Hand-over after the visit to the robot builder

They build heavy six-axis robots and need a servo motor with pinion for the last wrist axis: 4,000 a year, called off monthly, plus spares. Target price is €450 ex works.

**Duty**
- 5 N m rated, 15 N m peak, 4,500 rpm.
- Bearings to last 20,000 h at rated torque and full speed.
- With the supply off, the shaft must hold 10 N m.

**Supply**
- Their inverter has a 560 V DC link and gives 15 A rms at peak.
- The holding function gets 24 V ±10 %, 1.2 A at most.
- Their position input can be set for a serial encoder or a resolver (7 V, 10 kHz). They also read winding temperature.
- Leads end in their 12-way power plug and a 9-pin D-sub.

**Fit**
- Wrist bore 95 H7, 12 mm deep. Four M8 screws on a 145 mm circle, put in from the motor's rear. Two opposite holes must also take their M12 jacking rods.
- Their 105 × 3 O-ring seals the joint; their face is flat.
- Their gear wheel lies 28 to 41 mm ahead of the mounting face. The pinion must have 12 straight teeth, module 1.5, 20°, profile shift +0.3. The motor may bring 0.15 mm of backlash at the teeth.
- Nothing may reach further than 48 mm ahead of the face. Behind it there is a clear 145 mm square, 210 mm long; loose leads may go beyond.
- 10 kg at most, since it rides on the wrist.

**Surroundings**
- Wrist oil stands against the front and must not reach the windings.
- It sits under a closed cover without a fan. Cold stores start it at −25 °C; the casing may reach 110 °C at rated duty. Winding insulation to class F.

**Service**
- Fitters change it on site with hand tools. A new motor must run without electrical re-alignment.

---

**What the teeth ask of the shaft**

I start at the pinion, because the wheel fixes it. Its pitch radius is 1.5 × 12 / 2 = 9 mm, so 15 N m gives 15 / 0.009 = 1,667 N along the pitch circle and 1,774 N normal to the tooth. At rated torque the normal force is 591 N. The force acts 34.5 mm ahead of the mounting face, so the front bearing belongs as far forward as the pilot allows.

I put a 6205 flush with the pilot's end, its centre 2.5 mm ahead of the face, and a 6004 at 149 mm behind it. The span is 151.5 mm and the overhang 32 mm. The front bearing then takes 591 × 183.5 / 151.5 = 716 N at rated torque. With a catalogue rating of 14 kN that is (14,000 / 716)³ = 7,500 million turns, or 27,700 h at 4,500 rpm.

**Filling 210 mm**

From front to rear I line up pinion, bearing, oil seal, motor, brake, rear bearing and position sensor. The brake could sit outside the rear bearing, but it would need a cover of its own and would shorten the bearing span by about 37 mm. Between motor and rear bearing, the frame covers it for nothing.

The 145 mm hole circle puts the screws 51.3 mm from both centre lines, so the flange needs about 130 mm square, and the body can share that width if the screws get a way past it. I cut reliefs into the frame's corners, offset so that each side ends in two lobes. They leave 7.65 mm round each hole's axis, enough for an M8 head and a 15 mm washer. The lobes take the M6 screws that hold the ends.

That shape is constant over 118 mm, so the frame is an extrusion in 6063, bored and tapped. A die-cast frame would need draft along its whole length and a larger tool. The two end pieces have ribs, pockets and bosses; milling those from plate 8,000 times a year doesn't suit €450, so they are die-cast in A380 and machined at the fits and holes.

**Torque without a fan**

The rotor is 66.6 mm across with its band, in a 68 mm bore: a gap of 0.7 mm. Over a 52.5 mm stack, rated torque is a shear of 150 N / 0.011 m² = 14 kPa, which a motor cooled only through frame and flange can carry. Ferrite magnets would be cheaper, but with about a third of the field they need some 100 mm more stack and break the length limit. So there are ten neodymium segments of a 180 °C grade, glued to a laminated core and wrapped in glass tape.

Twelve slots with a coil on each tooth keep the coil ends short. Ten poles at 4,500 rpm mean 375 Hz, hence 0.35 mm sheet. Each coil has 86 turns of 0.63 mm wire; two pairs in parallel make a phase. I estimate 1.2 N m per ampere: 4.2 A rated and 13 A peak. The voltage is then 1.2 × 471 / 3 = 188 V a phase, or 462 V peak between lines, without load. Under the 560 V link that leaves 98 V for the winding's resistance and inductance at 13 A; I must work out that drop before I fix the turns. About 75 turns would already use all 15 A.

Moulded PPS insulators and aramid paper line the slots. A PPS ring over the coil ends keeps four copper hoops apart: three phases and the star point. A PTC bead sits on one coil of each phase and trips at 155 °C.

The frame is shrunk on the stator with 0.18 mm. At 180 °C the frame's bore grows by 0.44 mm and drops over it. At 110 °C aluminium outgrows steel by 0.12 mm, which leaves 0.06 mm of grip. A tab on the stack only sets the angle of the leads.

**Oil, heat and the front flange**

The bearing sits in a 51.975 mm bore. The 12 mm wrist bore leaves only 2 mm in front of it, too little for a screwed cover, so its snap ring, a support washer and a circlip hold it from inside. Behind them a double-lip seal runs on a 30 mm land at 7 m/s. At 110 °C I choose fluororubber. The host's O-ring gets a groove 2.3 mm deep, which squeezes its 3 mm cord by 0.7 mm.

The rear bearing floats against a wave washer with about 100 N. Between the bearings aluminium outgrows the shaft by about 0.15 mm at 110 °C, which the washer's 1.5 mm takes up.

**A pinion that can be hard**

Tooth contact reaches 190 × 2.5 × √(1,667 / (13 × 18)) = 1,270 MPa at peak. That asks for a case-hardened flank, while the long shaft is better in tempered 42CrMo4. So the pinion is a separate piece of 16MnCr5. Its 14 mm shank is pressed into the hollow nose with 0.03 mm, good for roughly 60 N m before the keyway's loss. A pin and an M4 screw back it up, and a collar hoops the nose over the pin. The flanks stay as hobbed, with 0.12 mm of backlash; a finishing cut after hardening would cost more than the host's 0.15 mm demands.

**Holding with the power off**

A permanent-magnet brake is compact, but it releases only within a band of coil current, and copper resistance rises by some two thirds from −25 °C to a hot motor. I take springs. Six of 1.3 mm wire would give 606 N, which holds 10.4 N m at the lowest friction. That is only 4 % to spare, which a weak set of springs would use up, and a tool that swings down can crush a hand. So the wire is 1.4 mm. The six then give 726 N on a disc with two linings at a mean radius of 30.7 mm: 2 × 0.28 × 726 × 0.0307 = 12.5 N m at the lowest friction, 15.6 N m at 0.35. The disc slides on a hexagonal hub. The armature moves 0.2 mm, set by shims. The coil has 32 Ω and draws 0.75 A.

**Angle**

A serial encoder has electronics that dislike 110 °C, and it costs more. A resolver is only iron and copper. Its stator is bonded in a steel cup that can be turned to electrical zero and then clamped, so every motor leaves with the same zero.

**Leads and assembly**

Three phase leads pass the brake and leave the rear shield through a silicone grommet; brake and thermistor leads use a second one. Ties behind both take a pull. The earth lead starts at a lug on the shield, and six resolver wires leave the side of the cup.

The wound stator goes into the hot frame. The rotor is built with pinion and brake hub, then the flange is pressed on by the bearing's inner ring, followed by the collar. The frame is lowered over the rotor, guided against the magnets' pull. The brake is released with 24 V while it slides on its hub, then come the rear bearing, shield and resolver. On site, four M8 screws and two M12 rods get the motor out.

**Check**

- Torque, speed and peak current: 5 and 15 N m, 4,500 rpm, 13 A; to be tested, with the casing at 110 °C. I expect about 132 °C in the winding.
- Bearing life: not shown. The 27,700 h are for a steady tooth force; handbooks add 10 to 30 % for unfinished teeth, which leaves 20,800 to 12,600 h. Finished flanks or a stronger front bearing must close that. Ordinary grease loses half its life for about every 15 °C above 70 °C, so both bearings need a high-temperature grease, not specified yet; the grease's life at 110 °C, with oil against the front shield, is to be tested.
- Holding torque: 12.5 N m at lowest friction with springs at their nominal force, a quarter above the 10 N m asked for; to be tested on each brake.
- Brake supply: 0.75 A at 24 V, and 1.0 A at 26.4 V and −25 °C, met. At 21.6 V and hot I estimate 900 N of pull against 764 N from the springs, pressed 0.2 mm further; to be tested before I release the design.
- Fit: pilot, holes, jacking threads, O-ring, tooth data and plugs met. The full teeth cover the wheel's 28 to 41 mm.
- Backlash: 0.12 mm as cut; to be tested after hardening, along with noise.
- Room: met, with 43 mm ahead, 185.5 mm behind and 130 mm square.
- Mass: met, 8.7 kg.
- Oil: to be tested. The front bearing stands on the oil side of the seal.
- Cold start: to be tested. Fluororubber is stiff at −25 °C, and the shrunk frame then carries about 138 MPa on average (69,000 × 0.24 / 120), more at its thin places. The peak at the 4.5 mm walls has yet to be worked out against the alloy's yield of about 170 MPa; if it is over, the frame needs a stronger alloy such as 6082-T6, since the M8 washers leave no room for thicker walls.
- Hot casing: the front bearing's seat opens by about 0.02 mm at 110 °C. The snap ring still locates it, and the tooth force stands still on the outer ring, but creep stays open: if the ring turns in a hot run, its seat needs an O-ring like the rear bearing's.
- Class F: materials chosen for it; the winding system is to be tested.
- Sensor inputs: the resolver is made for 7 V and 10 kHz, met. The PTC beads only signal 155 °C; I have to ask the robot builder whether that is enough, or a Pt1000 must replace them.
- Exchange without re-alignment: met by the preset zero.
- Price: not costed. The extruded frame, die-cast ends, resolver and unfinished flanks serve it.

design.py (build123d, millimetres) builds the pieces and their assembly, and ends with product, the parts list, where each made piece names the folder of its shop programs. Its other words: bodies: what moves as one, the first standing still; joins: how the copies of a body hold; joints: a tree, each at 0 in the pose drawn; after: joints that move first; flexible: thin and springy; stops: copies that meet at the end of a range; springs: their two ends; cables: drawn only; order: each copy with the way it comes from, and how far; show: about six seconds of the product at work; stands: false if it is held, hung or bolted down; mounted: what a wall, door or bench holds; beside: lies by the product; part_of: the larger machine; yearly: how many are made in a year; spec: the ratings, loads, sizes and flows of such a product; drives: what moves each axis; tolerances: datums, sizes and fits that matter, by piece. Part 1 of 3:

FILE: design.py
"""Axis 6 servo motor of a heavy robot arm, with pinion, holding brake and resolver."""
import math

from build123d import *


# Coaxial pieces are built along their own z. Stations (names ending in _X) count along the shaft
# from the mounting face toward the resolver; angles count from the far side (+y) over the top.

# ---- Housing
WIDTH = 130
WIDE_LOBE, NARROW_LOBE, LOBE_R, RELIEF_R = 43, 40, 6.5, 14  # each side ends in two lobes; the reliefs between pass M8 cap screws with their washers
FRAME_X, SHIELD_X, REAR_X = 18, 136, 152.5
FRAME_L = SHIELD_X - FRAME_X
SEAM = 0.5
DRAFT, CORE_DRAFT = 1.5, 3
SPIGOT_L, SPIGOT_PLAY, SPIGOT_WALL = 3, 0.04, 2.5
STATOR_D, REAR_BORE = 120, 118
TIE_A, TIE_B, TIE_C = WIDE_LOBE - 7, WIDTH / 2 - LOBE_R, NARROW_LOBE - 7  # the M6 frame screws stand in the lobes
FRONT_TIES = [(-TIE_A, TIE_B), (-TIE_B, -TIE_A), (TIE_A, -TIE_B), (TIE_B, TIE_A)]
REAR_TIES = [(-TIE_A, TIE_B), (TIE_C, TIE_B), (TIE_A, -TIE_B), (-TIE_C, -TIE_B)]
TIE_SCREW_L, TIE_THREAD, TIE_DRILLED = 25, 17.5, 20
TIE_POCKET, LOCK_WASHER_T = 13, 1.6
CORED_WALL, SCREW_BOSS_R, SPIGOT_W = 2.5, 8, 22  # the castings are cored out between four spigot arcs
M6_CLEAR, M6_CORE, M4_CLEAR, M4_CORE = 6.6, 5, 4.5, 3.3
M4_THREAD, M4_DRILLED = 10.7, 12.5

# ---- Front flange: mounting face of a 130 frame, pilot 95 h7, four holes on PCD 145
FLANGE_T, CORNER_D, NECK_BLEND = 14.5, 162, 2
PILOT_D, PILOT_L = 95, 10
RECESS_D, BOSS_D, RECESS_DEPTH = 76, 58, 4.5
GROOVE_ID, GROOVE_OD, GROOVE_DEPTH = 104, 112, 2.3  # for the host's O-ring, 105 x 3
MOUNT_PCD, MOUNT_HOLE, JACK_THREAD = 145, 10, 12
MOUNT_ANGLES, JACK_ANGLES = (45, 225), (135, 315)  # two holes are tapped M12 for the long rods that jack the motor out
SPOT_D, SPOT_X, SPOT_WALL = 19, 13, 3
FRONT_SEAT_X = 10
EDGE_BREAK, GROOVE_BREAK, NOTCH_FLARE = 0.3, 0.2, 0.5  # on the cut edges that a hand or the O-ring meets
EAR_CORE, EAR_CORE_D = (59.5, -43.5), 4.8
FRONT_HUB_D, FRONT_HUB_X, FLANGE_WEB, RIB, RIB_X = 70, 20, 5.5, 3, 14

# ---- Bearings and seal
FRONT_BORE, FRONT_OD, FRONT_W = 25, 52, 15  # 6205-2Z NR C3
FRONT_SEAT_D = FRONT_OD - 0.025  # a light press, since the aluminium grows away from the ring when warm
SNAP_D, SNAP_X, SNAP_T = 57.9, 1.4, 1.1  # its snap ring
SUPPORT_ID, SUPPORT_OD, SUPPORT_T = 48, 60, 3  # DIN 988
SUPPORT_X = FRONT_W - PILOT_L
CLIP_X, CLIP_T, CLIP_GROOVE_D, CLIP_GROOVE_W = SUPPORT_X + SUPPORT_T, 2, 63, 2.15  # DIN 472 60 x 2
SEAL_ID, SEAL_OD, SEAL_W = 30, 62, 7  # DIN 3760
SEAL_X = FRONT_HUB_X - SEAL_W
REAR_ID, REAR_OD, REAR_W, REAR_BEARING_X = 20, 42, 12, 143  # 6004-2Z C3
WAVE_ID, WAVE_OD, WAVE_T, WAVE_FREE, WAVE_GAP = 33, 41, 0.5, 3, 1.5
O_RING_CORD, O_GROOVE_D, O_GROOVE_W, O_RING_X = 1.5, 44.4, 2, REAR_BEARING_X + REAR_W / 2  # keeps the floating ring from creeping
JOURNAL_FIT, SEAT_FIT, PRESS = 0.01, 0.02, 0.03  # k5 over size, sliding bore over size, interference
STATOR_SHRINK, CORE_PRESS = 0.18, 0.04  # interference of the two stacks; the frame goes on at 180 C and keeps its grip up to 140 C

# ---- Stator: 12 slots
SHEET, SHEETS, STACK_X = 0.35, 150, 31  # both stacks are piled to height, within one sheet
STACK_L = SHEET * SHEETS
STACK_END_X = STACK_X + STACK_L
SLOTS, STATOR_BORE, TOOTH_W, SLOT_TOP, SLOT_FLOOR, SLOT_MOUTH = 12, 68, 10.5, 36, 52, 3
TOOTH_ANGLES = [k * 360 / SLOTS for k in range(SLOTS)]
HALF_SLOT = 180 / SLOTS
LINER, LINER_L, LINER_HEAD, LINER_PLAY = 1.3, 25.5, 2, 0.03
LINER_FILLET, CHEEK_FILLET = 0.6, 0.7  # in the insulator's inside corners; paper and turns follow it
PAPER, CUFF = 0.25, 4  # the slot paper stands so far out of the stack
COIL_NEAR, COIL_FAR, COIL_SIDE = SLOT_TOP + LINER + PAPER, SLOT_FLOOR - LINER - PAPER, TOOTH_W / 2 + LINER + PAPER
INNER_CHEEK_H, OUTER_CHEEK_H, OUTER_CHEEK_R = 6, 10, 53.5
STATOR_TAB_ANGLE, STATOR_TAB_W, STATOR_TAB_R, STATOR_TAB_PLAY = 22.5, 6, 62, 0.4  # runs in a groove of the frame, and clocks the leads
FRONT_SPIGOT_X = STACK_X - 1  # leaves room for a high stack
TURNS, COIL_WIRE, COIL_GAP = 86, 0.63, 2  # the gap between neighbours is the winding needle's lane
LEAD_RING_X, LEAD_RING_D = STACK_END_X + OUTER_CHEEK_H, 110.6
LEAD_RING_T, LEAD_RING_WALL, CHANNEL_W = 1.6, 2.2, 1.8
RING_KEY_W, RING_KEY_R, RING_SKIRT, COIL_END_HOLE = 4.4, 51.5, 2.5, 1.6
HOOP_WIRE, HOOP_FOOT, HOOP_BEND, HOOP_TAIL, HOOP_RUN_OUT = 1.4, 1, 2, 7.5, 3
EYE_R, EYE_LEG = 1.5, 1  # an upright eye of the hoop takes each coil end
HOOP_R = {"star": 40, "U": 44, "V": 48, "W": 52}
HOOP_START = {"star": 5, "U": 208, "V": 214, "W": 220}
HOOP_X = LEAD_RING_X + LEAD_RING_T + HOOP_WIRE / 2
COIL_ENDS = {"star": (0, 2, 4, 6, 8, 10), "U": (1, 7), "V": (3, 9), "W": (5, 11)}  # the teeth whose coils end on each hoop, over the next slot
LINK_R, LINK_H = 46, 5.4  # the wire that crosses from one coil of a pair to the other
SPLICE_D, SPLICE_L = 4.6, 7
PTC_TEETH, PTC_R, PTC_SIZE, PTC_L = (3, 4, 6), 42, 3, 9  # one bead on a coil end of each phase
PTC_LEAD_H, PTC_LEAD_BEND, PTC_LEAD_R = 6.5, 3.2, 57.7  # their leads pass under the lead ring and rise outside it

# ---- Rotor: 10 poles
POLES, CORE_D, CORE_BORE, MAGNET_T, MAGNET_ARC, BAND_T = 10, 59, 30, 3.5, 31, 0.3
MAGNET_L = STACK_L - 1  # clear of the balance plates on a low stack too
ROTOR_HOLE_PCD, ROTOR_HOLE, NIB_W, NIB_H = 44, 7, 2.4, 0.8
BALANCE_D, BALANCE_T = 64, 4
ROTOR_X = STACK_X - BALANCE_T
CORE_TAB_W, CORE_TAB_R, CORE_KEYWAY_W, CORE_KEYWAY_R = 5, 13.8, 5.2, 13.5
CORE_SHIM_OD, CORE_SHIM_T = 42, 0.5  # DIN 988, chosen at assembly from none to 1 in steps of 0.1, to fill up to the circlip
CORE_CLIP_X, CORE_CLIP_T, CORE_GROOVE_D, CORE_GROOVE_W = STACK_END_X + BALANCE_T + CORE_SHIM_T, 1.5, 28.6, 1.6  # DIN 471 30 x 1.5
SHOULDER_D, SHOULDER_L = 36, 4
TAIL_D, TAIL_X, TAIL_END_X, CENTRE_D = 12.7, 160, 174.5, 5  # the bore of a size 21 resolver

# ---- Pinion and shaft nose
MODULE, TEETH, SHIFT, PRESSURE_ANGLE, BACKLASH = 1.5, 12, 0.3, 20, 0.12  # the backlash has room for what the quench distorts
TIP_D = MODULE * (TEETH + 2 + 2 * SHIFT - 0.2)  # shortened tips, wide enough to keep a tough core under the case
TIP_X, NOSE_X, NOSE_D = -43, -26, 24.5
PINION_W = NOSE_X - TIP_X
COLLAR_D, COLLAR_L = 27, 5.5
COLLAR_BORE, SHANK_D, SHANK_L, SOCKET_L = 22, 14, 17, 18
SHANK_LEAD_D, SHANK_LEAD_L = SHANK_D - 0.1, 4  # slides in until the keyway has found the drive pin
PINION_HOLE, PINION_HOLE_L, PINION_SCREW_L = 7.5, 7, 35
PIN_D, PIN_L, PIN_X = 3, 6, NOSE_X + 3  # the drive pin under the collar
PIN_SLOT_R, PIN_SLOT_W, PIN_SLOT_FROM = COLLAR_BORE / 2 - PIN_L - 0.2, PIN_D + 0.1, PIN_X - NOSE_X - 0.5  # its keyway, open to the shank's end

# ---- Brake: 10 N m, released by 24 V
BRAKE_D, BRAKE_BORE, BRAKE_L, BRAKE_BACK_X, BRAKE_PCD = 90, 30, 22, 142, 79
WINDOW_ID, WINDOW_OD, WINDOW_DEPTH = 50, 68, 15
BRAKE_TURNS, BRAKE_WIRE = 760, 0.315
AIR_GAP, ARMATURE_T, ARMATURE_BORE, PLATE_T, PLATE_D, PLATE_BORE = 0.2, 4.8, 35, 3.8, 72, 46
DISC_D, DISC_T, LINING_ID, LINING_T = 70, 3, 52, 1.5
POLE_X = BRAKE_BACK_X - BRAKE_L
ARMATURE_X = POLE_X - AIR_GAP - ARMATURE_T
DISC_X = ARMATURE_X - LINING_T - DISC_T
PLATE_X = DISC_X - LINING_T - PLATE_T
SHIM_T = 0.3  # chosen at assembly, from none to 0.6 in steps of 0.05, to set the air gap
SPACER_D, SPACER_L = 7, POLE_X - PLATE_X - PLATE_T - SHIM_T
SPACER_BORE = 4.2
NOTCH_W = SPACER_D + 0.4
SPACER_ANGLES, PAD_ANGLES = (60, 180, 300), (0, 120, 240)
SPRING_ANGLES = [30 + 60 * k for k in range(6)]
SPRING_D, SPRING_WIRE, SPRING_COILS, SPRING_L, SPRING_FREE, SPRING_POCKET = 7, 1.4, 7, 15, 18.8, 7.3  # 121 N each
BRAKE_SCREW_L, BRAKE_LEAD_X, LEAD_SLOT_W, LEAD_SLOT_DEPTH = 20, 129, 6.4, 13  # the coil's leads sink into a slot of the outer pole
DOWEL_D, DOWEL_L, DOWEL_ANGLE, DOWEL_HOLE, DOWEL_DRILLED = 4, 10, 300, 4.2, 6  # clocks the brake's screw holes to the shield
HUB_AF, HUB_BORE, HUB_L, HUB_X, HEX_PLAY = 36, 24, 20, 94, 0.06
HUB_CORNER_D, HUB_NECK_L, HEX_LEAD, KEYWAY_R = 40, 15, 1, HUB_BORE / 2 + 3.3  # the disc rests on the neck until the brake is screwed up
DISC_AF = HUB_AF + 2 * HEX_PLAY
KEY, KEY_H, KEY_L, KEY_SEAT = 8, 7, 18, 4  # DIN 6885 A
HUB_CLIP_T, HUB_GROOVE_D, HUB_GROOVE_W = 1.2, 22.9, 1.3  # DIN 471 24 x 1.2

# ---- Rear shield and resolver
SHIELD_T, SHIELD_WALL, SHIELD_EDGE_R = REAR_X - SHIELD_X, 4, 2
REAR_SEAT_X = 144
REAR_HUB_D, REAR_BOSS_D, REAR_BOSS_X, SHIELD_BORE = 50, 71, 161, 30
PAD_D, PAD_LIP = 15, 3  # the pads for the brake's three screws and its dowel
RESOLVER_D, RESOLVER_X, RESOLVER_END_X = 51, 159, 185.5
CUP_L = RESOLVER_END_X - RESOLVER_X
RIM_D, RIM_T, CUP_BORE, CUP_END = 56, 2.3, 46, 2  # the rim stands 0.3 proud of the boss, so that the ring clamps it
RETAINER_D, RETAINER_BORE, RETAINER_T = 16, 4.3, 3
RESOLVER_L, RESOLVER_GAP_D = 22, 29
CUP_STEP = TAIL_X - RESOLVER_X + RESOLVER_L
ROTOR_STEP = TAIL_END_X - TAIL_X + 0.5
CUP_HOLE, CUP_HOLE_X, CUP_SLOT, BUSH_BORE, BUSH_L = 6, 174, 3, 3.7, 4  # the leads slide to their hole along a slot from the rim
CLAMP_OD, CLAMP_T, CLAMP_PCD, CLAMP_ANGLES, CLAMP_SCREW_L = 72, 3, 63, (0, 120, 240), 10  # the screws are tightened to 0.7 N m
CLAMP_GAP = 10  # the ring is open, to pass the resolver's leads and their bush

# ---- Leads, plugs and label
LEAD_R, POWER_ANGLE, THIN_ANGLE, EARTH_R, EARTH_ANGLE = 48.5, 200, 163, 51.5, 145
LEAD_D, LEAD_PITCH, GROMMET_HOLE, GROMMET_LIP, GROMMET_BEAD = 3.5, 6, 8, 1.25, 0.7
SLEEVE_D, SLEEVE_R, SLEEVE_ANGLE, SLEEVE_L, SIGNAL_D = 4.6, 14, 20, 18, 4.5
LUG_T, LUG_REACH, LUG_H, EARTH_WASHER_T = 0.8, 8.5, 7, 0.5
PLUG_PITCH, PLUG_W, PLUG_H, PLUG_L, PLUG_BACK = 6.35, 20.5, 27, 27, 11
DSUB_PINS = [(2.77 * k, -1.42) for k in range(-2, 3)] + [(2.77 * (k + 0.5), 1.42) for k in range(-2, 2)]  # IEC 60807-3, size E
TIE_STRAP, TAG_ROLL = 2.5, 20
LABEL_L, LABEL_W, LABEL_T = 23.5, 21, 0.2


def polar(r, angle):
    return r * math.cos(math.radians(angle)), r * math.sin(math.radians(angle))


def lean(depth, angle=CORE_DRAFT):
    return depth * math.tan(math.radians(angle))


def half_section(corners):
    """A sketch to revolve about z, from corners (r, z) or (r, z, fillet radius)."""
    with BuildSketch(Plane.XZ) as section:
        Polygon(*[c[:2] for c in corners], align=None)
        for r, z, radius in (c for c in corners if len(c) == 3):
            fillet(section.vertices().sort_by_distance((r, z, 0))[0], radius)
    return section.sketch


def ring_section(inner, outer, z0, z1, edge=0):
    """The section of a ring between two diameters, its four edges chamfered by edge."""
    a, b = inner / 2, outer / 2
    if not edge:
        return half_section([(a, z0), (b, z0), (b, z1), (a, z1)])
    return half_section([(a, z0 + edge), (a + edge, z0), (b - edge, z0), (b, z0 + edge), (b, z1 - edge), (b - edge, z1), (a + edge, z1), (a, z1 - edge)])


def tapped_section(size, core, thread, drilled):
    """A blind tapped hole that goes down from z = 0 and ends in the drill's point."""
    return half_section([(0, 0), (size / 2, 0), (size / 2, -thread), (core / 2, -thread), (core / 2, -drilled), (0, -drilled - lean(core / 2, 20))])


def tapped_hole(size, core, thread, drilled):
    with BuildPart() as hole:
        revolve(tapped_section(size, core, thread, drilled), Axis.Z)
    return hole.part


def drilled_hole(size, drilled, edge=0.5):
    """A blind hole with a countersunk mouth, that goes down from z = 0 and ends in the drill's point."""
    with BuildPart() as hole:
        revolve(half_section([(0, 0), (size / 2 + edge, 0), (size / 2, -edge), (size / 2, -drilled), (0, -drilled - lean(size / 2, 20))]), Axis.Z)
    return hole.part


def frame_outline():
    with BuildSketch() as outline:
        with PolarLocations(0, 4):
            with Locations((0, (WIDE_LOBE - NARROW_LOBE) / 2)):
                Rectangle(WIDTH / 2, WIDE_LOBE + NARROW_LOBE, align=(Align.MIN, Align.CENTER))
        fillet(outline.vertices().filter_by(lambda v: max(abs(v.X), abs(v.Y)) < WIDE_LOBE + 1), RELIEF_R)
        fillet(outline.vertices().filter_by(lambda v: max(abs(v.X), abs(v.Y)) > WIDTH / 2 - 0.1), LOBE_R)
    return outline.sketch


# ================================================================ Housing

def lobe_cores(screws, joint, floor, spot_faces=()):
    """Pockets that hollow a casting's lobes, from just beyond its joint face to its floor."""
    mouth = joint - math.copysign(SPIGOT_L + 1, floor - joint)
    bosses = [(screw, SCREW_BOSS_R) for screw in screws] + [(polar(MOUNT_PCD / 2, a), SPOT_D / 2 + SPOT_WALL) for a in spot_faces]
    with BuildPart() as cores:
        with BuildSketch(Plane.XY.offset(mouth)) as mouths:
            offset(frame_outline(), -CORED_WALL)
            for centre, radius in bosses:
                with Locations(centre):
                    Circle(radius, mode=Mode.SUBTRACT)
            with PolarLocations(0, 2, 0, 180):
                Rectangle(WIDTH, SPIGOT_W, mode=Mode.SUBTRACT)
            Circle(WIDTH / 3, mode=Mode.SUBTRACT)
            add(mouths.faces().filter_by(lambda f: f.area < 50), mode=Mode.SUBTRACT)
            corners = mouths.vertices().filter_by(lambda v: min(abs(v.X), abs(v.Y)) < SPIGOT_W / 2 + 0.01 or any(math.dist((v.X, v.Y), c) < r + 0.01 for c, r in bosses))
            fillet(corners, 2)
        extrude(amount=floor - mouth, taper=CORE_DRAFT)
        fillet(cores.edges().filter_by_position(Axis.Z, floor - 0.01, floor + 0.01), 0.8)
    return cores.part


def spigot_arcs(joint, corners):
    """A revolved section that stands on the joint face, kept at the middle of each side."""
    height = max((z - joint for r, z in corners), key=abs)
    with BuildPart() as arcs:
        with BuildSketch(Plane.XY.offset(joint)):
            with PolarLocations(0, 2, 0, 180):
                Rectangle(WIDTH, SPIGOT_W)
        extrude(amount=1.5 * height, taper=DRAFT)
        revolve(half_section(corners), Axis.Z, mode=Mode.INTERSECT)
    return arcs.part


def flange_outline():
    with BuildSketch() as outline:
        Rectangle(WIDTH, WIDTH)
        Circle(CORNER_D / 2, mode=Mode.INTERSECT)
        fillet(outline.vertices(), 5)
    return outline.sketch


def neck_blend(back):
    """The fillet between the back of the flange's corners and its neck; it runs out toward the sides."""
    with BuildPart() as blend:
        extrude(frame_outline(), amount=FRAME_X, taper=DRAFT)
        Cylinder(CORNER_D, FLANGE_T, align=(Align.CENTER, Align.CENTER, Align.MIN))
        fillet(blend.faces().filter_by(Plane.XY).sort_by(Axis.Z)[1].inner_wires()[0].edges(), NECK_BLEND)
        extrude(back, amount=NECK_BLEND + 0.5, taper=30, mode=Mode.INTERSECT)
    return blend.part


def front_flange_casting():
    """The flange's cast faces; z = 0 is the mounting face."""
    spigot_r, top = (STATOR_D - SPIGOT_PLAY) / 2, FRONT_SPIGOT_X
    pocket_r, hub_r, floor = STATOR_D / 2 - SPIGOT_WALL, FRONT_HUB_D / 2, RECESS_DEPTH - PILOT_L
    with BuildPart() as flange:
        extrude(flange_outline(), amount=FLANGE_T, taper=DRAFT)
        fillet(flange.faces().sort_by(Axis.Z)[-1].edges(), 1)
        add(neck_blend(flange.faces().sort_by(Axis.Z)[-1]))
        extrude(frame_outline(), amount=FRAME_X, taper=DRAFT)
        # Pilot in front; hub, and spigot for the frame, behind
        revolve(half_section([(0, -PILOT_L), (PILOT_D / 2 - 0.5, -PILOT_L), (PILOT_D / 2, 0.5 - PILOT_L), (PILOT_D / 2, 0), (0, 0)]), Axis.Z)
        Cylinder(hub_r + 1, top, align=(Align.CENTER, Align.CENTER, Align.MIN))
        add(spigot_arcs(FRAME_X, [(0, FRAME_X), (spigot_r, FRAME_X), (spigot_r, top - 0.5), (spigot_r - 0.5, top), (0, top)]))
        # Recess between pilot and bearing boss
        side = lean(RECESS_DEPTH)
        revolve(half_section([(BOSS_D / 2, -PILOT_L), (RECESS_D / 2, -PILOT_L), (RECESS_D / 2 - side, floor, 1), (BOSS_D / 2 + side, floor, 1)]), Axis.Z, mode=Mode.SUBTRACT)
        # Pocket for the coil ends, with eight ribs
        deep = floor + 4
        revolve(half_section([(0, top), (0, FRONT_HUB_X), (hub_r, FRONT_HUB_X), (hub_r + lean(FRONT_HUB_X - deep), deep, 1.5), (PILOT_D / 2 - 4, deep, 1.5),
                              (PILOT_D / 2 - 4 + lean(FLANGE_WEB - deep), FLANGE_WEB, 2), (pocket_r - lean(top - FLANGE_WEB, 2), FLANGE_WEB, 1.5), (pocket_r, top)]), Axis.Z, mode=Mode.SUBTRACT)
        add(lobe_cores(FRONT_TIES, FRAME_X, FLANGE_WEB, MOUNT_ANGLES + JACK_ANGLES), mode=Mode.SUBTRACT)
        with BuildSketch(Plane.XY.offset(deep - 1)):
            with PolarLocations((hub_r + PILOT_D / 2) / 2 - 1, 8):
                Rectangle(PILOT_D / 2 - hub_r - 1, RIB + 1)
        extrude(amount=FLANGE_WEB - deep + 1, taper=2)
        with BuildSketch(Plane.XY.offset(FLANGE_WEB)):
            with PolarLocations((hub_r + WIDTH / 2) / 2 - 1, 8):
                Rectangle(WIDTH / 2 - hub_r, RIB + 1 - 2 * lean(FLANGE_WEB - deep + 1, 2))
        extrude(amount=RIB_X - FLANGE_WEB, taper=2)
        with Locations(*[Rot(Z=90 * turn) * Pos(*EAR_CORE, FRAME_X) for turn in range(4)]):
            Cone(EAR_CORE_D / 2 - lean(FRAME_X - FLANGE_WEB), EAR_CORE_D / 2, FRAME_X - FLANGE_WEB, align=(Align.CENTER, Align.CENTER, Align.MAX), mode=Mode.SUBTRACT)
    return flange.part


# From the seal's end to the front: seal seat, land and washer seat, bearing seat
FLANGE_BORE = [(SEAL_OD / 2 + 0.6, FRONT_HUB_X), (SEAL_OD / 2, FRONT_HUB_X - 1), (SEAL_OD / 2, SEAL_X), (SUPPORT_OD / 2 + 0.05, SEAL_X), (SUPPORT_OD / 2 + 0.05, SNAP_X),
               (FRONT_OD / 2 + 0.5, SNAP_X), (FRONT_SEAT_D / 2, SNAP_X - 0.5), (FRONT_SEAT_D / 2, -PILOT_L)]


def screw_notches(width):
    with BuildSketch() as notches:
        with Locations(*[Rot(Z=90 * turn) * Pos(-TIE_A, TIE_B + TIE_POCKET / 2) for turn in range(4)]):
            SlotCenterToCenter(TIE_POCKET, width, rotation=90)
    return notches.sketch


def flared_notches():
    """The notches as milled: their mouths flare, which breaks the upright edges."""
    with BuildSketch() as notches:
        add(screw_notches(TIE_POCKET))
        with Locations(*[Rot(Z=90 * turn) * Pos(-TIE_A, WIDTH / 2 - NOTCH_FLARE) for turn in range(4)]):
            Trapezoid(TIE_POCKET + 4 * NOTCH_FLARE, 2 * NOTCH_FLARE, 45, rotation=180, align=(Align.CENTER, Align.MAX))
    return notches.sketch


def make_front_flange():
    with BuildPart() as flange:
        add(front_flange_casting())
        revolve(half_section([(0, FRONT_HUB_X), *FLANGE_BORE, (0, -PILOT_L)]), Axis.Z, mode=Mode.SUBTRACT)
        revolve(ring_section(SUPPORT_OD, CLIP_GROOVE_D, CLIP_X, CLIP_X + CLIP_GROOVE_W), Axis.Z, mode=Mode.SUBTRACT)
        revolve(ring_section(GROOVE_ID, GROOVE_OD, 0, GROOVE_DEPTH), Axis.Z, mode=Mode.SUBTRACT)
        # Mounting holes, spot-faced behind
        for angles, size in ((MOUNT_ANGLES, MOUNT_HOLE), (JACK_ANGLES, JACK_THREAD)):
            with Locations(*[polar(MOUNT_PCD / 2, a) for a in angles]):
                Hole(size / 2)
        with BuildSketch(Plane.XY.offset(SPOT_X)):
            with PolarLocations(MOUNT_PCD / 2, 4, 45):
                Circle(SPOT_D / 2)
        extrude(amount=FLANGE_T, mode=Mode.SUBTRACT)
        # The frame screws lie in notches that open to the sides
        extrude(flared_notches(), amount=FRONT_SEAT_X, mode=Mode.SUBTRACT)
        with Locations(*FRONT_TIES):
            Hole(M6_CLEAR / 2)
        # Broken edges: round the mounting face, at both ends of the mounting holes, and along the groove
        face_edges = flange.edges().filter_by_position(Axis.Z, -0.01, 0.01)
        spot_faces = flange.faces().filter_by(Plane.XY).filter_by_position(Axis.Z, SPOT_X - 0.01, SPOT_X + 0.01)
        chamfer([*face_edges.filter_by(lambda e: (e @ 0).length > GROOVE_OD / 2 + 1), *[spot.inner_wires()[0].edge() for spot in spot_faces]], EDGE_BREAK)
        chamfer(flange.edges().filter_by_position(Axis.Z, -0.01, 0.01).filter_by(lambda e: GROOVE_ID / 2 - 1 < (e @ 0).length < GROOVE_OD / 2 + 1), GROOVE_BREAK)
    return flange.part


# From the front: stator seat, its shoulder, register for the rear shield
FRAME_BORE = [(STATOR_D / 2 + 0.5, 0), (STATOR_D / 2, 0.5), (STATOR_D / 2, STACK_END_X - FRAME_X), (REAR_BORE / 2, STACK_END_X - FRAME_X),
              (REAR_BORE / 2, FRAME_L - 0.5), (REAR_BORE / 2 + 0.5, FRAME_L)]


def frame_hollow(bore):
    """The extrusion's bore, with the groove for the stator's tab."""
    with BuildSketch() as hollow:
        RectangleRounded(STATOR_TAB_R + STATOR_TAB_PLAY, STATOR_TAB_W + STATOR_TAB_PLAY, 0.5, rotation=STATOR_TAB_ANGLE, align=(Align.MIN, Align.CENTER))
        Circle(bore / 2)
    return hollow.sketch


def make_frame():
    with BuildPart() as frame:
        extrude(frame_outline(), amount=FRAME_L)
        chamfer(frame.edges().filter_by(Plane.XY), SEAM)
        extrude(frame_hollow(REAR_BORE - 2), amount=FRAME_L, mode=Mode.SUBTRACT)
        revolve(half_section([(0, 0), *FRAME_BORE, (0, FRAME_L)]), Axis.Z, mode=Mode.SUBTRACT)
        with Locations(*[Pos(u, v, 0) * Rot(X=180) for u, v in FRONT_TIES], *[Pos(u, v, FRAME_L) for u, v in REAR_TIES]):
            add(tapped_hole(6, M6_CORE, TIE_THREAD, TIE_DRILLED), mode=Mode.SUBTRACT)
    return frame.part


def rear_shield_casting():
    """The shield's cast faces; z = 0 lies on the frame."""
    spigot_r, pocket_r, floor = (REAR_BORE - SPIGOT_PLAY) / 2, REAR_BORE / 2 - SPIGOT_WALL, SHIELD_T - SHIELD_WALL
    pad, boss, seat = BRAKE_BACK_X - SHIELD_X, REAR_BOSS_X - SHIELD_X, REAR_SEAT_X - SHIELD_X
    with BuildPart() as shield:
        extrude(frame_outline(), amount=SHIELD_T, taper=DRAFT)
        # The lobes step down under the screw heads
        with BuildSketch(Plane.XY.offset(seat)):
            with Locations(*[(u + math.copysign(TIE_POCKET / 2, u), v + math.copysign(TIE_POCKET / 2, v)) for u, v in REAR_TIES]):
                RectangleRounded(2 * TIE_POCKET - 1, 2 * TIE_POCKET - 1, TIE_POCKET / 2 - 0.5)
        extrude(amount=SHIELD_T - seat, taper=-CORE_DRAFT, mode=Mode.SUBTRACT)
        mouths = [(u + math.copysign(LOBE_R, u), v - math.copysign(TIE_POCKET / 2, v)) for u, v in REAR_TIES] + [(u - math.copysign(TIE_POCKET / 2, u), math.copysign(WIDTH / 2, v)) for u, v in REAR_TIES]
        uprights = shield.edges().filter_by(lambda e: abs(e.center().Z - (seat + SHIELD_T) / 2) < 0.5)
        fillet([uprights.sort_by_distance((u, v, SHIELD_T))[0] for u, v in mouths], SHIELD_EDGE_R + 0.5)
        fillet(shield.faces().sort_by(Axis.Z)[-1].edges(), SHIELD_EDGE_R)
        # Spigot and resolver boss
        add(spigot_arcs(0, [(0, -SPIGOT_L), (spigot_r - 0.5, -SPIGOT_L), (spigot_r, 0.5 - SPIGOT_L), (spigot_r, 0), (0, 0)]))
        revolve(half_section([(0, SHIELD_T), (REAR_BOSS_D / 2 + lean(boss - SHIELD_T, DRAFT), SHIELD_T), (REAR_BOSS_D / 2, boss), (0, boss)]), Axis.Z)
        # Pocket round the bearing hub
        hub_r, deep = REAR_HUB_D / 2, boss - 6
        revolve(half_section([(0, -SPIGOT_L), (pocket_r, -SPIGOT_L), (pocket_r - lean(floor + SPIGOT_L), floor, 1), (REAR_BOSS_D / 2 - SHIELD_WALL, floor, 2),
                              (REAR_BOSS_D / 2 - SHIELD_WALL - lean(deep - floor), deep, 1.5), (hub_r + lean(deep - pad), deep, 1.5), (hub_r, pad + 0.5), (0, pad + 0.5)]), Axis.Z, mode=Mode.SUBTRACT)
        add(lobe_cores(REAR_TIES, 0, floor), mode=Mode.SUBTRACT)
        # Pads for the brake, ribs that take the clamp screws, boss for the earth screw
        with BuildSketch(Plane.XY.offset(floor + 1)):
            with Locations(*[polar(BRAKE_PCD / 2 + 1.5, a) for a in (*PAD_ANGLES, DOWEL_ANGLE)]):
                Circle(PAD_D / 2 + 0.5)
        extrude(amount=pad - PAD_LIP - floor - 1, taper=CORE_DRAFT)
        with BuildSketch(Plane.XY.offset(deep + 1)):
            with Locations(*[Rot(Z=a) * Pos((hub_r + REAR_BOSS_D / 2) / 2 - 0.5, 0) for a in CLAMP_ANGLES]):
                Rectangle(REAR_BOSS_D / 2 - hub_r, 9)
        extrude(amount=pad + 3 - deep - 1, taper=CORE_DRAFT)
        with BuildSketch(Plane.XY.offset(floor + 1)):
            with Locations(polar(EARTH_R, EARTH_ANGLE)):
                Circle(5)
        extrude(amount=-11, taper=CORE_DRAFT)
    return shield.part


# From inside: bearing seat, its floor for the wave washer, passage for the shaft
SHIELD_SEAT = [(REAR_OD / 2 + 0.5, BRAKE_BACK_X + 0.5 - SHIELD_X), ((REAR_OD + SEAT_FIT) / 2, BRAKE_BACK_X + 1 - SHIELD_X),
               ((REAR_OD + SEAT_FIT) / 2, REAR_BEARING_X + REAR_W + WAVE_GAP - SHIELD_X), (SHIELD_BORE / 2, REAR_BEARING_X + REAR_W + WAVE_GAP - SHIELD_X), (SHIELD_BORE / 2, RESOLVER_X - SHIELD_X)]
RESOLVER_SEAT = [(RIM_D / 2 + 0.4, REAR_BOSS_X - SHIELD_X), (RIM_D / 2, REAR_BOSS_X - SHIELD_X - 0.4), (RIM_D / 2, RESOLVER_X - SHIELD_X), (SHIELD_BORE / 2, RESOLVER_X - SHIELD_X)]
BRAKE_SEAT = [(BRAKE_D / 2 + 0.4, BRAKE_BACK_X - SHIELD_X - PAD_LIP), (BRAKE_D / 2, BRAKE_BACK_X - SHIELD_X - PAD_LIP + 0.4), (BRAKE_D / 2, BRAKE_BACK_X - SHIELD_X), (REAR_HUB_D / 2 + 3, BRAKE_BACK_X - SHIELD_X)]
O_GROOVE = (O_RING_X - SHIELD_X - O_GROOVE_W / 2, O_RING_X - SHIELD_X + O_GROOVE_W / 2)


def make_rear_shield():
    boss = REAR_BOSS_X - SHIELD_X
    with BuildPart() as shield:
        add(rear_shield_casting())
        revolve(half_section([(0, SHIELD_SEAT[0][1]), *SHIELD_SEAT, *RESOLVER_SEAT[-2::-1], (0, boss)]), Axis.Z, mode=Mode.SUBTRACT)
        revolve(half_section([(BRAKE_SEAT[-1][0], BRAKE_SEAT[0][1]), *BRAKE_SEAT]), Axis.Z, mode=Mode.SUBTRACT)
        revolve(ring_section(REAR_OD, O_GROOVE_D, *O_GROOVE), Axis.Z, mode=Mode.SUBTRACT)
        with Locations(Pos(*polar(BRAKE_PCD / 2, DOWEL_ANGLE), BRAKE_BACK_X - SHIELD_X) * Rot(X=180)):
            add(drilled_hole(DOWEL_HOLE, DOWEL_DRILLED), mode=Mode.SUBTRACT)
        with Locations(*REAR_TIES):
            Hole(M6_CLEAR / 2)
        with Locations(*[polar(BRAKE_PCD / 2, a) for a in PAD_ANGLES]):
            Hole(M4_CLEAR / 2)
        with Locations(*[(*polar(CLAMP_PCD / 2, a), boss) for a in CLAMP_ANGLES], (*polar(EARTH_R, EARTH_ANGLE), SHIELD_T)):
            add(tapped_hole(4, M4_CORE, M4_THREAD, M4_DRILLED), mode=Mode.SUBTRACT)
        # Lead openings
        with BuildSketch(Plane.XY.offset(SHIELD_T)):
            with Locations(Rot(Z=POWER_ANGLE) * Pos(LEAD_R, 0)):
                SlotCenterToCenter(2 * LEAD_PITCH, GROMMET_HOLE, rotation=90)
            with Locations(polar(LEAD_R, THIN_ANGLE)):
                Circle(GROMMET_HOLE / 2)
        extrude(amount=-SHIELD_WALL - 1, mode=Mode.SUBTRACT)
    return shield.part


# ================================================================ Stator

def slot_side(rho, gap):
    """How far from a tooth's middle a line lies that keeps gap from the slot's middle, at rho along the tooth."""
    return lean(rho, HALF_SLOT) - gap / math.cos(math.radians(HALF_SLOT))


def slot_corners():
    """One slot, about the x axis, from inside the bore round to inside the bore."""
    half = [(STATOR_BORE / 2 - 2, slot_side(STATOR_BORE / 2 - 2, SLOT_MOUTH / 2)), (SLOT_TOP, slot_side(SLOT_TOP, SLOT_MOUTH / 2)), (SLOT_TOP, TOOTH_W / 2), (SLOT_FLOOR, TOOTH_W / 2)]
    half = [Vector(p).rotate(Axis.Z, -HALF_SLOT) for p in half]
    return [(p.X, p.Y) for p in half] + [(SLOT_FLOOR / math.cos(math.radians(HALF_SLOT)), 0)] + [(p.X, -p.Y) for p in half[::-1]]


def make_stator_lamination():
    with BuildPart() as lamination:
        with BuildSketch():
            Circle((STATOR_D + STATOR_SHRINK) / 2)
            Rectangle(STATOR_TAB_R, STATOR_TAB_W, rotation=STATOR_TAB_ANGLE, align=(Align.MIN, Align.CENTER))
            Circle(STATOR_BORE / 2, mode=Mode.SUBTRACT)
            with Locations(*[Rot(Z=a + HALF_SLOT) for a in TOOTH_ANGLES]):
                Polygon(*slot_corners(), align=None, mode=Mode.SUBTRACT)
        extrude(amount=SHEET)
    return lamination.part


def saddle_reliefs():
    """Two round grooves under the insulator's saddle, along the roots of its legs; they clear the tooth's sharp edges."""
    with BuildPart() as reliefs:
        for hand in (1, -1):
            axis = Axis((0, hand * (TOOTH_W / 2 + LINER_PLAY - LINER_FILLET), 0), (1, 0, 0))
            with BuildSketch(Plane.XY.shift_origin(axis.position)):
                with Locations(((SLOT_TOP + SLOT_FLOOR) / 2, 0)):
                    SlotOverall(SLOT_FLOOR - SLOT_TOP - LINER, 2 * LINER_FILLET)
                split(bisect_by=Plane.ZX)
            revolve(axis=axis, revolution_arc=180)
    return reliefs.part


def make_tooth_insulator():
    """A cap for one end of a tooth: x along the tooth, z = 0 on the stack, two legs down into the slots."""
    top, floor, flank = SLOT_TOP + LINER_PLAY, SLOT_FLOOR - LINER_PLAY, TOOTH_W / 2 + LINER_PLAY
    near, far, side = SLOT_TOP + LINER, SLOT_FLOOR - LINER, TOOTH_W / 2 + LINER
    short, long = slot_side(SLOT_TOP, COIL_GAP / 2), slot_side(far, COIL_GAP / 2)
    with BuildPart() as cap:
        # Rounded saddle under the coil
        with BuildSketch(Plane.YZ.offset(top + 0.5)) as saddle:
            Rectangle(2 * side, LINER_HEAD, align=(Align.CENTER, Align.MIN))
            fillet(saddle.vertices().group_by(Axis.Y)[-1], LINER_HEAD - 0.05)
        extrude(amount=floor - top - 1)
        # Cheeks that keep the turns on the tooth
        with BuildSketch():
            with Locations(((top + near) / 2, 0)):
                Rectangle(near - top, 2 * short)
        extrude(amount=INNER_CHEEK_H, taper=0.5)
        with BuildSketch():
            Circle(OUTER_CHEEK_R)
            with Locations((far, 0)):
                Rectangle(LINER * 4, 2 * long - 3, align=(Align.MIN, Align.CENTER), mode=Mode.INTERSECT)
        extrude(amount=OUTER_CHEEK_H, taper=0.5)
        saddle_edges = cap.edges().filter_by(lambda e: 0.01 < e.center().Z < LINER_HEAD + 0.01 and abs(e.center().Y) < side + 0.01)
        fillet(saddle_edges.filter_by(Axis.X, reverse=True), CHEEK_FILLET)
        # Legs of an even wall, rounded inside and outside
        for hand in (1, -1):
            with BuildSketch() as leg:
                Polygon(*[(x, hand * y) for x, y in [(top, flank), (floor, flank), (floor, long), (far, long), (far, side), (near, side), (near, short), (top, short)]][::hand], align=None)
                fillet(leg.vertices().filter_by(lambda v: abs(abs(v.Y) - side) < 0.01), LINER_FILLET)
                fillet(leg.vertices().filter_by(lambda v: abs(abs(v.Y) - flank) < 0.01), LINER_FILLET + side - flank)
            extrude(amount=-LINER_L, taper=0.5)
        add(saddle_reliefs(), mode=Mode.SUBTRACT)
    return cap.part


def make_slot_paper():
    """Lines one slot, about the x axis, over the insulators' legs; z = 0 at the middle of the stack. After winding its two flaps are folded in between the coils."""
    near, far, side, lane, tip = COIL_NEAR, COIL_FAR, COIL_SIDE, COIL_GAP / 2, COIL_FAR - 0.5
    half = [(far, slot_side(far, 0)), (far, side), (near, side), (near, slot_side(near, lane)), (tip, slot_side(tip, lane)), (tip, slot_side(tip, lane - PAPER)),
            (near - PAPER, slot_side(near - PAPER, lane - PAPER)), (near - PAPER, side - PAPER), (far + PAPER, side - PAPER), (far + PAPER, slot_side(far + PAPER, 0))]
    half = [Vector(p).rotate(Axis.Z, -HALF_SLOT) for p in half]
    with BuildPart() as paper:
        with BuildSketch() as section:
            Polygon(*[(p.X, p.Y) for p in half], *[(p.X, -p.Y) for p in half[-2:0:-1]], align=None)
            for creases, radius in ((half[1:3], LINER_FILLET - PAPER), (half[7:9], LINER_FILLET)):
                fillet([section.vertices().sort_by_distance((p.X, hand * p.Y, 0))[0] for p in creases for hand in (1, -1)], radius)
        extrude(amount=STACK_L / 2 + CUFF, both=True)
        # The cuffs are cut away where the turns cross the teeth
        with Locations(*[Rot(Z=hand * HALF_SLOT) * Pos(SLOT_FLOOR, 0, end * (STACK_L + CUFF) / 2) for hand in (1, -1) for end in (1, -1)]):
            Box(SLOT_FLOOR, 2 * (side - PAPER + LINER_FILLET), CUFF, mode=Mode.SUBTRACT)
    return paper.part


def coil_build(rho):
    """How thick the turns lie, at rho along the tooth."""
    return slot_side(rho, COIL_GAP / 2) - COIL_SIDE


def make_coil():
    """x along the tooth, z = 0 at the middle of the stack. The turns are needle-wound in place, and drawn as one solid."""
    with BuildPart() as coil:
        for rho in (COIL_NEAR, COIL_FAR):
            build = coil_build(rho)
            with BuildSketch(Plane.YZ.offset(rho)):
                RectangleRounded(2 * (COIL_SIDE + build), STACK_L + 2 * (LINER_HEAD + build), LINER_HEAD + build)
        loft(ruled=True)
        with BuildSketch(Plane.YZ.offset(COIL_NEAR)):
            RectangleRounded(2 * COIL_SIDE, STACK_L + 2 * LINER_HEAD, LINER_HEAD - 0.05)
        extrude(amount=COIL_FAR - COIL_NEAR, mode=Mode.SUBTRACT)
        fillet([edge for end in coil.faces().filter_by(Plane.YZ) for edge in end.inner_wires()[0].edges()], LINER_FILLET)
    return coil.part


def make_lead_ring():
    """Lies on the insulators' outer cheeks and keeps the four hoops apart; a coil end rises through a hole under each eye."""
    inner, outer, top, skirt = HOOP_R["star"] - 2.2, LEAD_RING_D / 2, LEAD_RING_T + LEAD_RING_WALL, RING_SKIRT
    channels = [p for r in sorted(HOOP_R.values(), reverse=True) for p in
                ((r + CHANNEL_W / 2 + 0.04, top), (r + CHANNEL_W / 2, LEAD_RING_T), (r - CHANNEL_W / 2, LEAD_RING_T), (r - CHANNEL_W / 2 - 0.04, top))]
    last = HOOP_R["W"] + 2.1
    with BuildPart() as ring:
        revolve(half_section([(inner, 0), (OUTER_CHEEK_R, 0), (OUTER_CHEEK_R + 0.1, 0.5 - skirt), (OUTER_CHEEK_R + 0.5, -skirt), (outer - 0.05, -skirt), (outer, 0), (outer - 0.05, LEAD_RING_T),
                              (last + 0.04, LEAD_RING_T), (last, top), *channels, (inner + 0.07, top)]), Axis.Z)
        # A key drops between two cheeks
        with BuildSketch():
            with Locations(Rot(Z=HALF_SLOT) * Pos(RING_KEY_R, 0)):
                RectangleRounded(OUTER_CHEEK_R + 0.7 - RING_KEY_R, RING_KEY_W, 0.5, align=(Align.MIN, Align.CENTER))
        extrude(amount=0.5 - skirt, taper=CORE_DRAFT)
        with Locations(*[polar(HOOP_R[hoop], TOOTH_ANGLES[k] + HALF_SLOT) for hoop, teeth in COIL_ENDS.items() for k in teeth]):
            Hole(COIL_END_HOLE / 2)
    return ring.part


def hoop_eyes(name):
    """For each eye of a hoop, the angles from the hoop's start at which the wire leaves its circle and returns to it."""
    r, run = HOOP_R[name], HOOP_FOOT + HOOP_BEND
    half = math.degrees(math.atan(run / r) + math.asin(EYE_R / math.hypot(r, run)))
    return [(a - half, a + half) for a in sorted((TOOTH_ANGLES[k] + HALF_SLOT - HOOP_START[name]) % 360 for k in COIL_ENDS[name])]


def hoop(name):
    """An open copper hoop that starts on the x axis. Its eyes stand clear of the lead ring, for the fusing tongs; a phase hoop starts with an upright tail for its lead."""
    r, start = HOOP_R[name], 0

    def rise(angle, way, height):
        """Leaves the circle along its tangent, and turns upright."""
        place = Rot(Z=angle) * Pos(r, 0)
        foot = Line(place.position, (place * Pos(Y=way * HOOP_FOOT)).position)
        bend = TangentArc(foot @ 1, (place * Pos(0, way * (HOOP_FOOT + HOOP_BEND), HOOP_BEND)).position, tangent=foot % 1)
        return Line(bend @ 1, bend @ 1 + Vector(0, 0, height)) @ 1

    with BuildPart() as wire:
        with BuildLine() as path:
            if name != "star":
                rise(start, -1, HOOP_TAIL)
            for leaves, returns in hoop_eyes(name):
                CenterArc((0, 0), r, start, leaves - start)
                TangentArc(rise(leaves, 1, EYE_LEG), rise(returns, -1, EYE_LEG), tangent=(0, 0, 1))
                start = returns
            CenterArc((0, 0), r, start, HOOP_RUN_OUT)
        with BuildSketch(Plane(origin=path.wire() @ 0, z_dir=path.wire() % 0)):
            Circle(HOOP_WIRE / 2)
        sweep(path=path.wire())
    return wire.part


def make_star_hoop():
    return hoop("star")


def make_u_hoop():
    return hoop("U")


def make_v_hoop():
    return hoop("V")


def make_w_hoop():
    return hoop("W")


def make_phase_splice():
    """Crimped round a hoop's tail, which lies on z, and the lead's strands beside it; drawn with its shrunk sleeve."""
    with BuildPart() as splice:
        with Locations((HOOP_WIRE / 2, 0)):
            Cylinder(SPLICE_D / 2, SPLICE_L, align=(Align.CENTER, Align.CENTER, Align.MAX))
        chamfer(splice.edges().filter_by(GeomType.CIRCLE), 0.4)
        Hole(HOOP_WIRE / 2)
    return splice.part


def make_thermistor():
    with BuildPart() as bead:
        Box(PTC_SIZE, PTC_L, PTC_SIZE, align=(Align.CENTER, Align.CENTER, Align.MIN))
        fillet(bead.edges().filter_by(Axis.Y), 0.3)
    return bead.part


# ================================================================ Rotor

SHAFT_OUTLINE = [
    (COLLAR_BORE / 2 - 0.4, NOSE_X), ((COLLAR_BORE + PRESS) / 2, NOSE_X + 0.4), ((COLLAR_BORE + PRESS) / 2, NOSE_X + COLLAR_L),
    (NOSE_D / 2, NOSE_X + COLLAR_L), (NOSE_D / 2, -PILOT_L - 1.2), ((FRONT_BORE + JOURNAL_FIT) / 2, -PILOT_L - 0.6), ((FRONT_BORE + JOURNAL_FIT) / 2, SUPPORT_X),
    (SEAL_ID / 2 - 0.5, SUPPORT_X), (SEAL_ID / 2, SUPPORT_X + 1.5), (SEAL_ID / 2, ROTOR_X - SHOULDER_L), (SHOULDER_D / 2, ROTOR_X - SHOULDER_L),
    (SHOULDER_D / 2, ROTOR_X), ((CORE_BORE + CORE_PRESS) / 2, ROTOR_X), ((CORE_BORE + CORE_PRESS) / 2, HUB_X - 2), (CORE_BORE / 2 - 0.5, HUB_X),
    ((HUB_BORE - SEAT_FIT) / 2, HUB_X), ((HUB_BORE - SEAT_FIT) / 2, REAR_BEARING_X - 0.4), (HUB_BORE / 2 - 0.4, REAR_BEARING_X),
    ((REAR_ID + JOURNAL_FIT) / 2, REAR_BEARING_X), ((REAR_ID + JOURNAL_FIT) / 2, REAR_BEARING_X + REAR_W), (REAR_ID / 2 - 0.5, REAR_BEARING_X + REAR_W + 1), (REAR_ID / 2 - 0.5, TAIL_X),
    ((TAIL_D - SEAT_FIT) / 2, TAIL_X), ((TAIL_D - SEAT_FIT) / 2, TAIL_END_X - 0.5), (TAIL_D / 2 - 0.5, TAIL_END_X)]
SOCKET = [(SHANK_D / 2 + 0.4, NOSE_X), (SHANK_D / 2, NOSE_X + 0.4), (SHANK_D / 2, NOSE_X + SOCKET_L)]


def make_shaft():
    """z = 0 lies in the motor's mounting face."""
    with BuildPart() as shaft:
        revolve(half_section([(0, NOSE_X + SOCKET_L), *SOCKET[::-1], *SHAFT_OUTLINE, (0, TAIL_END_X)]), Axis.Z)
        revolve(ring_section(CORE_GROOVE_D, CORE_BORE + 1, CORE_CLIP_X, CORE_CLIP_X + CORE_GROOVE_W), Axis.Z, mode=Mode.SUBTRACT)
        revolve(ring_section(HUB_GROOVE_D, HUB_BORE + 1, HUB_X + HUB_L, HUB_X + HUB_L + HUB_GROOVE_W), Axis.Z, mode=Mode.SUBTRACT)
        with Locations(Pos(Z=NOSE_X + SOCKET_L) * Rot(X=180), Pos(Z=TAIL_END_X)):
            add(tapped_hole(4, M4_CORE, M4_THREAD, M4_DRILLED), mode=Mode.SUBTRACT)
        with Locations((0, 0, TAIL_END_X)):
            Cone(0, CENTRE_D / 2, CENTRE_D / 2 / lean(1, 30), align=(Align.CENTER, Align.CENTER, Align.MAX), mode=Mode.SUBTRACT)
        # Keyways for the core and the brake hub, and hole for the drive pin
        with BuildSketch(Plane.YZ.offset(CORE_KEYWAY_R)):
            with Locations((0, (STACK_X + HUB_X) / 2)):
                SlotCenterToCenter(HUB_X - STACK_X, CORE_KEYWAY_W, rotation=90)
        extrude(amount=KEY, mode=Mode.SUBTRACT)
        with BuildSketch(Plane.YZ.offset(HUB_BORE / 2 - KEY_SEAT)):
            with Locations((0, HUB_X + HUB_L / 2)):
                SlotOverall(KEY_L, KEY, rotation=90)
        extrude(amount=KEY, mode=Mode.SUBTRACT)
        with BuildSketch(Plane.YZ):
            with Locations((0, PIN_X)):
                Circle(PIN_D / 2)
        extrude(amount=COLLAR_BORE, mode=Mode.SUBTRACT)
    return shaft.part


def tooth_gap():
    """The gap between two teeth, about the x axis: involute flanks and a rounded root."""
    pitch_r, alpha = MODULE * TEETH / 2, math.radians(PRESSURE_ANGLE)
    base_r, root_r, over = pitch_r * math.cos(alpha), pitch_r - (1.25 - SHIFT) * MODULE, TIP_D / 2 + 0.3
    thickness = MODULE * (math.pi / 2 + 2 * SHIFT * math.tan(alpha)) - BACKLASH
    at_base = math.pi / TEETH - thickness / (2 * pitch_r) - (math.tan(alpha) - alpha)
    rolls = [math.sqrt((over / base_r) ** 2 - 1) * k / 6 for k in range(7)]
    flank = [polar(base_r * math.hypot(1, t), math.degrees(at_base + t - math.atan(t))) for t in rolls]
    other = [(x, -y) for x, y in flank]
    with BuildSketch() as gap:
        with BuildLine():
            Spline(*flank)
            Spline(*other)
            ThreePointArc(flank[0], (root_r, 0), other[0])
            Polyline(flank[-1], (over + 1, 0), other[-1])
        make_face()
    return gap.sketch


PINION_OUTLINE = [(TIP_D / 2 - 2.5, -PINION_W), (TIP_D / 2, 1.2 - PINION_W), (TIP_D / 2, -1), (TIP_D / 2 - 1, 0),
                  ((SHANK_D + PRESS) / 2, 0), ((SHANK_D + PRESS) / 2, SHANK_L - SHANK_LEAD_L), (SHANK_LEAD_D / 2, SHANK_L - SHANK_LEAD_L + 0.5),
                  (SHANK_LEAD_D / 2, SHANK_L - 0.5), (SHANK_LEAD_D / 2 - 0.5, SHANK_L)]

def make_pinion():
    """z = 0 is the shoulder that meets the shaft's nose."""
    with BuildPart() as pinion:
        revolve(half_section([(0, -PINION_W), *PINION_OUTLINE, (0, SHANK_L)]), Axis.Z)
        with BuildSketch():
            with Locations(*[Rot(Z=(k + 0.5) * 360 / TEETH) for k in range(TEETH)]):
                add(tooth_gap())
        extrude(amount=-PINION_W, mode=Mode.SUBTRACT)
        with Locations(Pos(Z=-PINION_W) * Rot(X=180)):
            CounterBoreHole(M4_CLEAR / 2, PINION_HOLE / 2, PINION_HOLE_L)
        # Keyway for the drive pin
        with BuildSketch(Plane.YZ.offset(PIN_SLOT_R)):
            with Locations((0, (PIN_SLOT_FROM + SHANK_L) / 2)):
                SlotCenterToCenter(SHANK_L - PIN_SLOT_FROM, PIN_SLOT_W, rotation=90)
        extrude(amount=PIN_L, mode=Mode.SUBTRACT)
    return pinion.part


def make_collar():
    with BuildPart() as collar:
        revolve(ring_section(COLLAR_BORE, COLLAR_D, 0, COLLAR_L, 0.5), Axis.Z)
    return collar.part


def make_rotor_lamination():
    """Nibs space the magnets, the tab drives the shaft, the holes lower the inertia."""
    with BuildPart() as lamination:
        with BuildSketch():
            Circle(CORE_D / 2)
            with PolarLocations(CORE_D / 2, POLES, 180 / POLES):
                Rectangle(2 * NIB_H, NIB_W)
            Circle(CORE_BORE / 2, mode=Mode.SUBTRACT)
            with Locations((CORE_TAB_R, 0)):
                Rectangle(2, CORE_TAB_W, align=(Align.MIN, Align.CENTER))
            with PolarLocations(ROTOR_HOLE_PCD / 2, POLES // 2):
                Circle(ROTOR_HOLE / 2, mode=Mode.SUBTRACT)
        extrude(amount=SHEET)
    return lamination.part


def make_magnet():
    """z = 0 at the middle of the stack, as for the band."""
    with BuildPart() as magnet:
        revolve(ring_section(CORE_D + 0.04, CORE_D + 2 * MAGNET_T, -MAGNET_L / 2, MAGNET_L / 2).rotate(Axis.Z, -MAGNET_ARC / 2), Axis.Z, MAGNET_ARC)
    return magnet.part


def make_magnet_band():
    with BuildPart() as band:
        revolve(ring_section(CORE_D + 2 * MAGNET_T + 0.02, CORE_D + 2 * (MAGNET_T + BAND_T), -MAGNET_L / 2, MAGNET_L / 2), Axis.Z)
    return band.part


def make_balance_plate():
    with BuildPart() as plate:
        revolve(ring_section(CORE_BORE, BALANCE_D, 0, BALANCE_T, 0.5), Axis.Z)
    return plate.part


# ================================================================ Brake

def make_brake_magnet_body():
    """z = 0 is the pole face."""
    with BuildPart() as body:
        revolve(ring_section(BRAKE_BORE, BRAKE_D - SPIGOT_PLAY, 0, BRAKE_L, 0.5), Axis.Z)
        revolve(ring_section(WINDOW_ID, WINDOW_OD, 0, WINDOW_DEPTH), Axis.Z, mode=Mode.SUBTRACT)
        with BuildSketch():
            with Locations(*[polar(BRAKE_PCD / 2, a) for a in SPRING_ANGLES]):
                Circle(SPRING_POCKET / 2)
        extrude(amount=SPRING_L - AIR_GAP, mode=Mode.SUBTRACT)
        # The spacer screws enter in front, the mounting screws behind
        with Locations(*[Pos(*polar(BRAKE_PCD / 2, a)) * Rot(X=180) for a in SPACER_ANGLES], *[Pos(*polar(BRAKE_PCD / 2, a), BRAKE_L) for a in PAD_ANGLES]):
            add(tapped_hole(4, M4_CORE, M4_THREAD, M4_DRILLED), mode=Mode.SUBTRACT)
        with Locations((*polar(BRAKE_PCD / 2, DOWEL_ANGLE), BRAKE_L)):
            add(drilled_hole(DOWEL_D, DOWEL_DRILLED), mode=Mode.SUBTRACT)
        with BuildSketch():
            with Locations(Rot(Z=THIN_ANGLE) * Pos((WINDOW_ID + WINDOW_OD) / 4, 0)):
                Rectangle(BRAKE_D / 2, LEAD_SLOT_W, align=(Align.MIN, Align.CENTER))
        extrude(amount=LEAD_SLOT_DEPTH, mode=Mode.SUBTRACT)
    return body.part


def make_brake_coil():
    """32 ohms, wound on a mandrel, taped all round and potted into its window with its leads. The turns are drawn as one solid."""
    with BuildPart() as coil:
        revolve(ring_section(WINDOW_ID + 0.3, WINDOW_OD - 0.3, 1, WINDOW_DEPTH, 0.6), Axis.Z)
    return coil.part


def make_brake_spring():
    with BuildPart() as spring:
        revolve(ring_section(SPRING_D - 2 * SPRING_WIRE, SPRING_D, 0, SPRING_L), Axis.Z)
    return spring.part


def armature_outline():
    with BuildSketch() as outline:
        Circle(BRAKE_D / 2)
        Circle(ARMATURE_BORE / 2, mode=Mode.SUBTRACT)
        with Locations(*[Rot(Z=a) * Pos(BRAKE_PCD / 2 + NOTCH_W / 2, 0) for a in SPACER_ANGLES]):
            SlotCenterToCenter(NOTCH_W, NOTCH_W, mode=Mode.SUBTRACT)
    return outline.sketch


def make_brake_armature():
    with BuildPart() as armature:
        extrude(armature_outline(), amount=ARMATURE_T)
    return armature.part


def plate_outline():
    with BuildSketch() as outline:
        Circle(PLATE_D / 2)
        with Locations(*[Rot(Z=a) * Pos(BRAKE_PCD / 2 - 5, 0) for a in SPACER_ANGLES]):
            SlotCenterToCenter(10, 12)
        fillet(outline.vertices().filter_by(lambda v: abs(math.hypot(v.X, v.Y) - PLATE_D / 2) < 0.01 and min(math.dist((v.X, v.Y), polar(PLATE_D / 2, a)) for a in SPACER_ANGLES) > 1), 2)
        Circle(PLATE_BORE / 2, mode=Mode.SUBTRACT)
        with Locations(*[polar(BRAKE_PCD / 2, a) for a in SPACER_ANGLES]):
            Circle(M4_CLEAR / 2, mode=Mode.SUBTRACT)
    return outline.sketch


def make_brake_plate():
    with BuildPart() as plate:
        extrude(plate_outline(), amount=PLATE_T)
    return plate.part


def make_brake_spacer():
    with BuildPart() as spacer:
        revolve(ring_section(SPACER_BORE, SPACER_D, 0, SPACER_L, 0.2), Axis.Z)
    return spacer.part


def disc_outline(across_flats=DISC_AF):
    with BuildSketch() as outline:
        Circle(DISC_D / 2)
        RegularPolygon(across_flats / 2, 6, major_radius=False, mode=Mode.SUBTRACT)
    return outline.sketch


def make_friction_disc():
    with BuildPart() as disc:
        extrude(disc_outline(), amount=DISC_T)
    return disc.part


def make_brake_lining():
    with BuildPart() as lining:
        revolve(ring_section(LINING_ID, DISC_D, 0, LINING_T), Axis.Z)
    return lining.part


def make_brake_hub():
    with BuildPart() as hub:
        revolve(ring_section(HUB_BORE, HUB_CORNER_D, 0, HUB_L, 0.6), Axis.Z)
        with BuildSketch(Plane.XY.offset(HUB_NECK_L)):
            Circle(HUB_CORNER_D)
            RegularPolygon(HUB_AF / 2, 6, major_radius=False, mode=Mode.SUBTRACT)
        extrude(amount=HUB_L, mode=Mode.SUBTRACT)
        # Lead-in for the disc, on all six flats
        with BuildSketch(Plane.YZ.offset(-HUB_CORNER_D / 2)) as wedge:
            Polygon((HUB_AF / 2, HUB_L - HEX_LEAD), (HUB_AF / 2, HUB_L), (HUB_AF / 2 - HEX_LEAD, HUB_L), align=None)
        lead_in = extrude(wedge.sketch, amount=HUB_CORNER_D, dir=(1, 0, 0), mode=Mode.PRIVATE)
        with PolarLocations(0, 6):
            add(lead_in, mode=Mode.SUBTRACT)
        Box(KEYWAY_R, KEY, HUB_L, align=(Align.MIN, Align.CENTER, Align.MIN), mode=Mode.SUBTRACT)
    return hub.part


# ================================================================ Resolver

CUP_OUTLINE = [(RIM_D / 2 - 0.4, 0), ((RIM_D - SPIGOT_PLAY) / 2, 0.4), ((RIM_D - SPIGOT_PLAY) / 2, RIM_T), (RESOLVER_D / 2, RIM_T), (RESOLVER_D / 2, CUP_L - 0.6), (RESOLVER_D / 2 - 0.6, CUP_L)]
CUP_INSIDE = [(CUP_BORE / 2 + 0.5, 0), (CUP_BORE / 2, 0.5), (CUP_BORE / 2, CUP_STEP), (CUP_BORE / 2 - 1.5, CUP_STEP), (CUP_BORE / 2 - 1.5, CUP_L - CUP_END)]
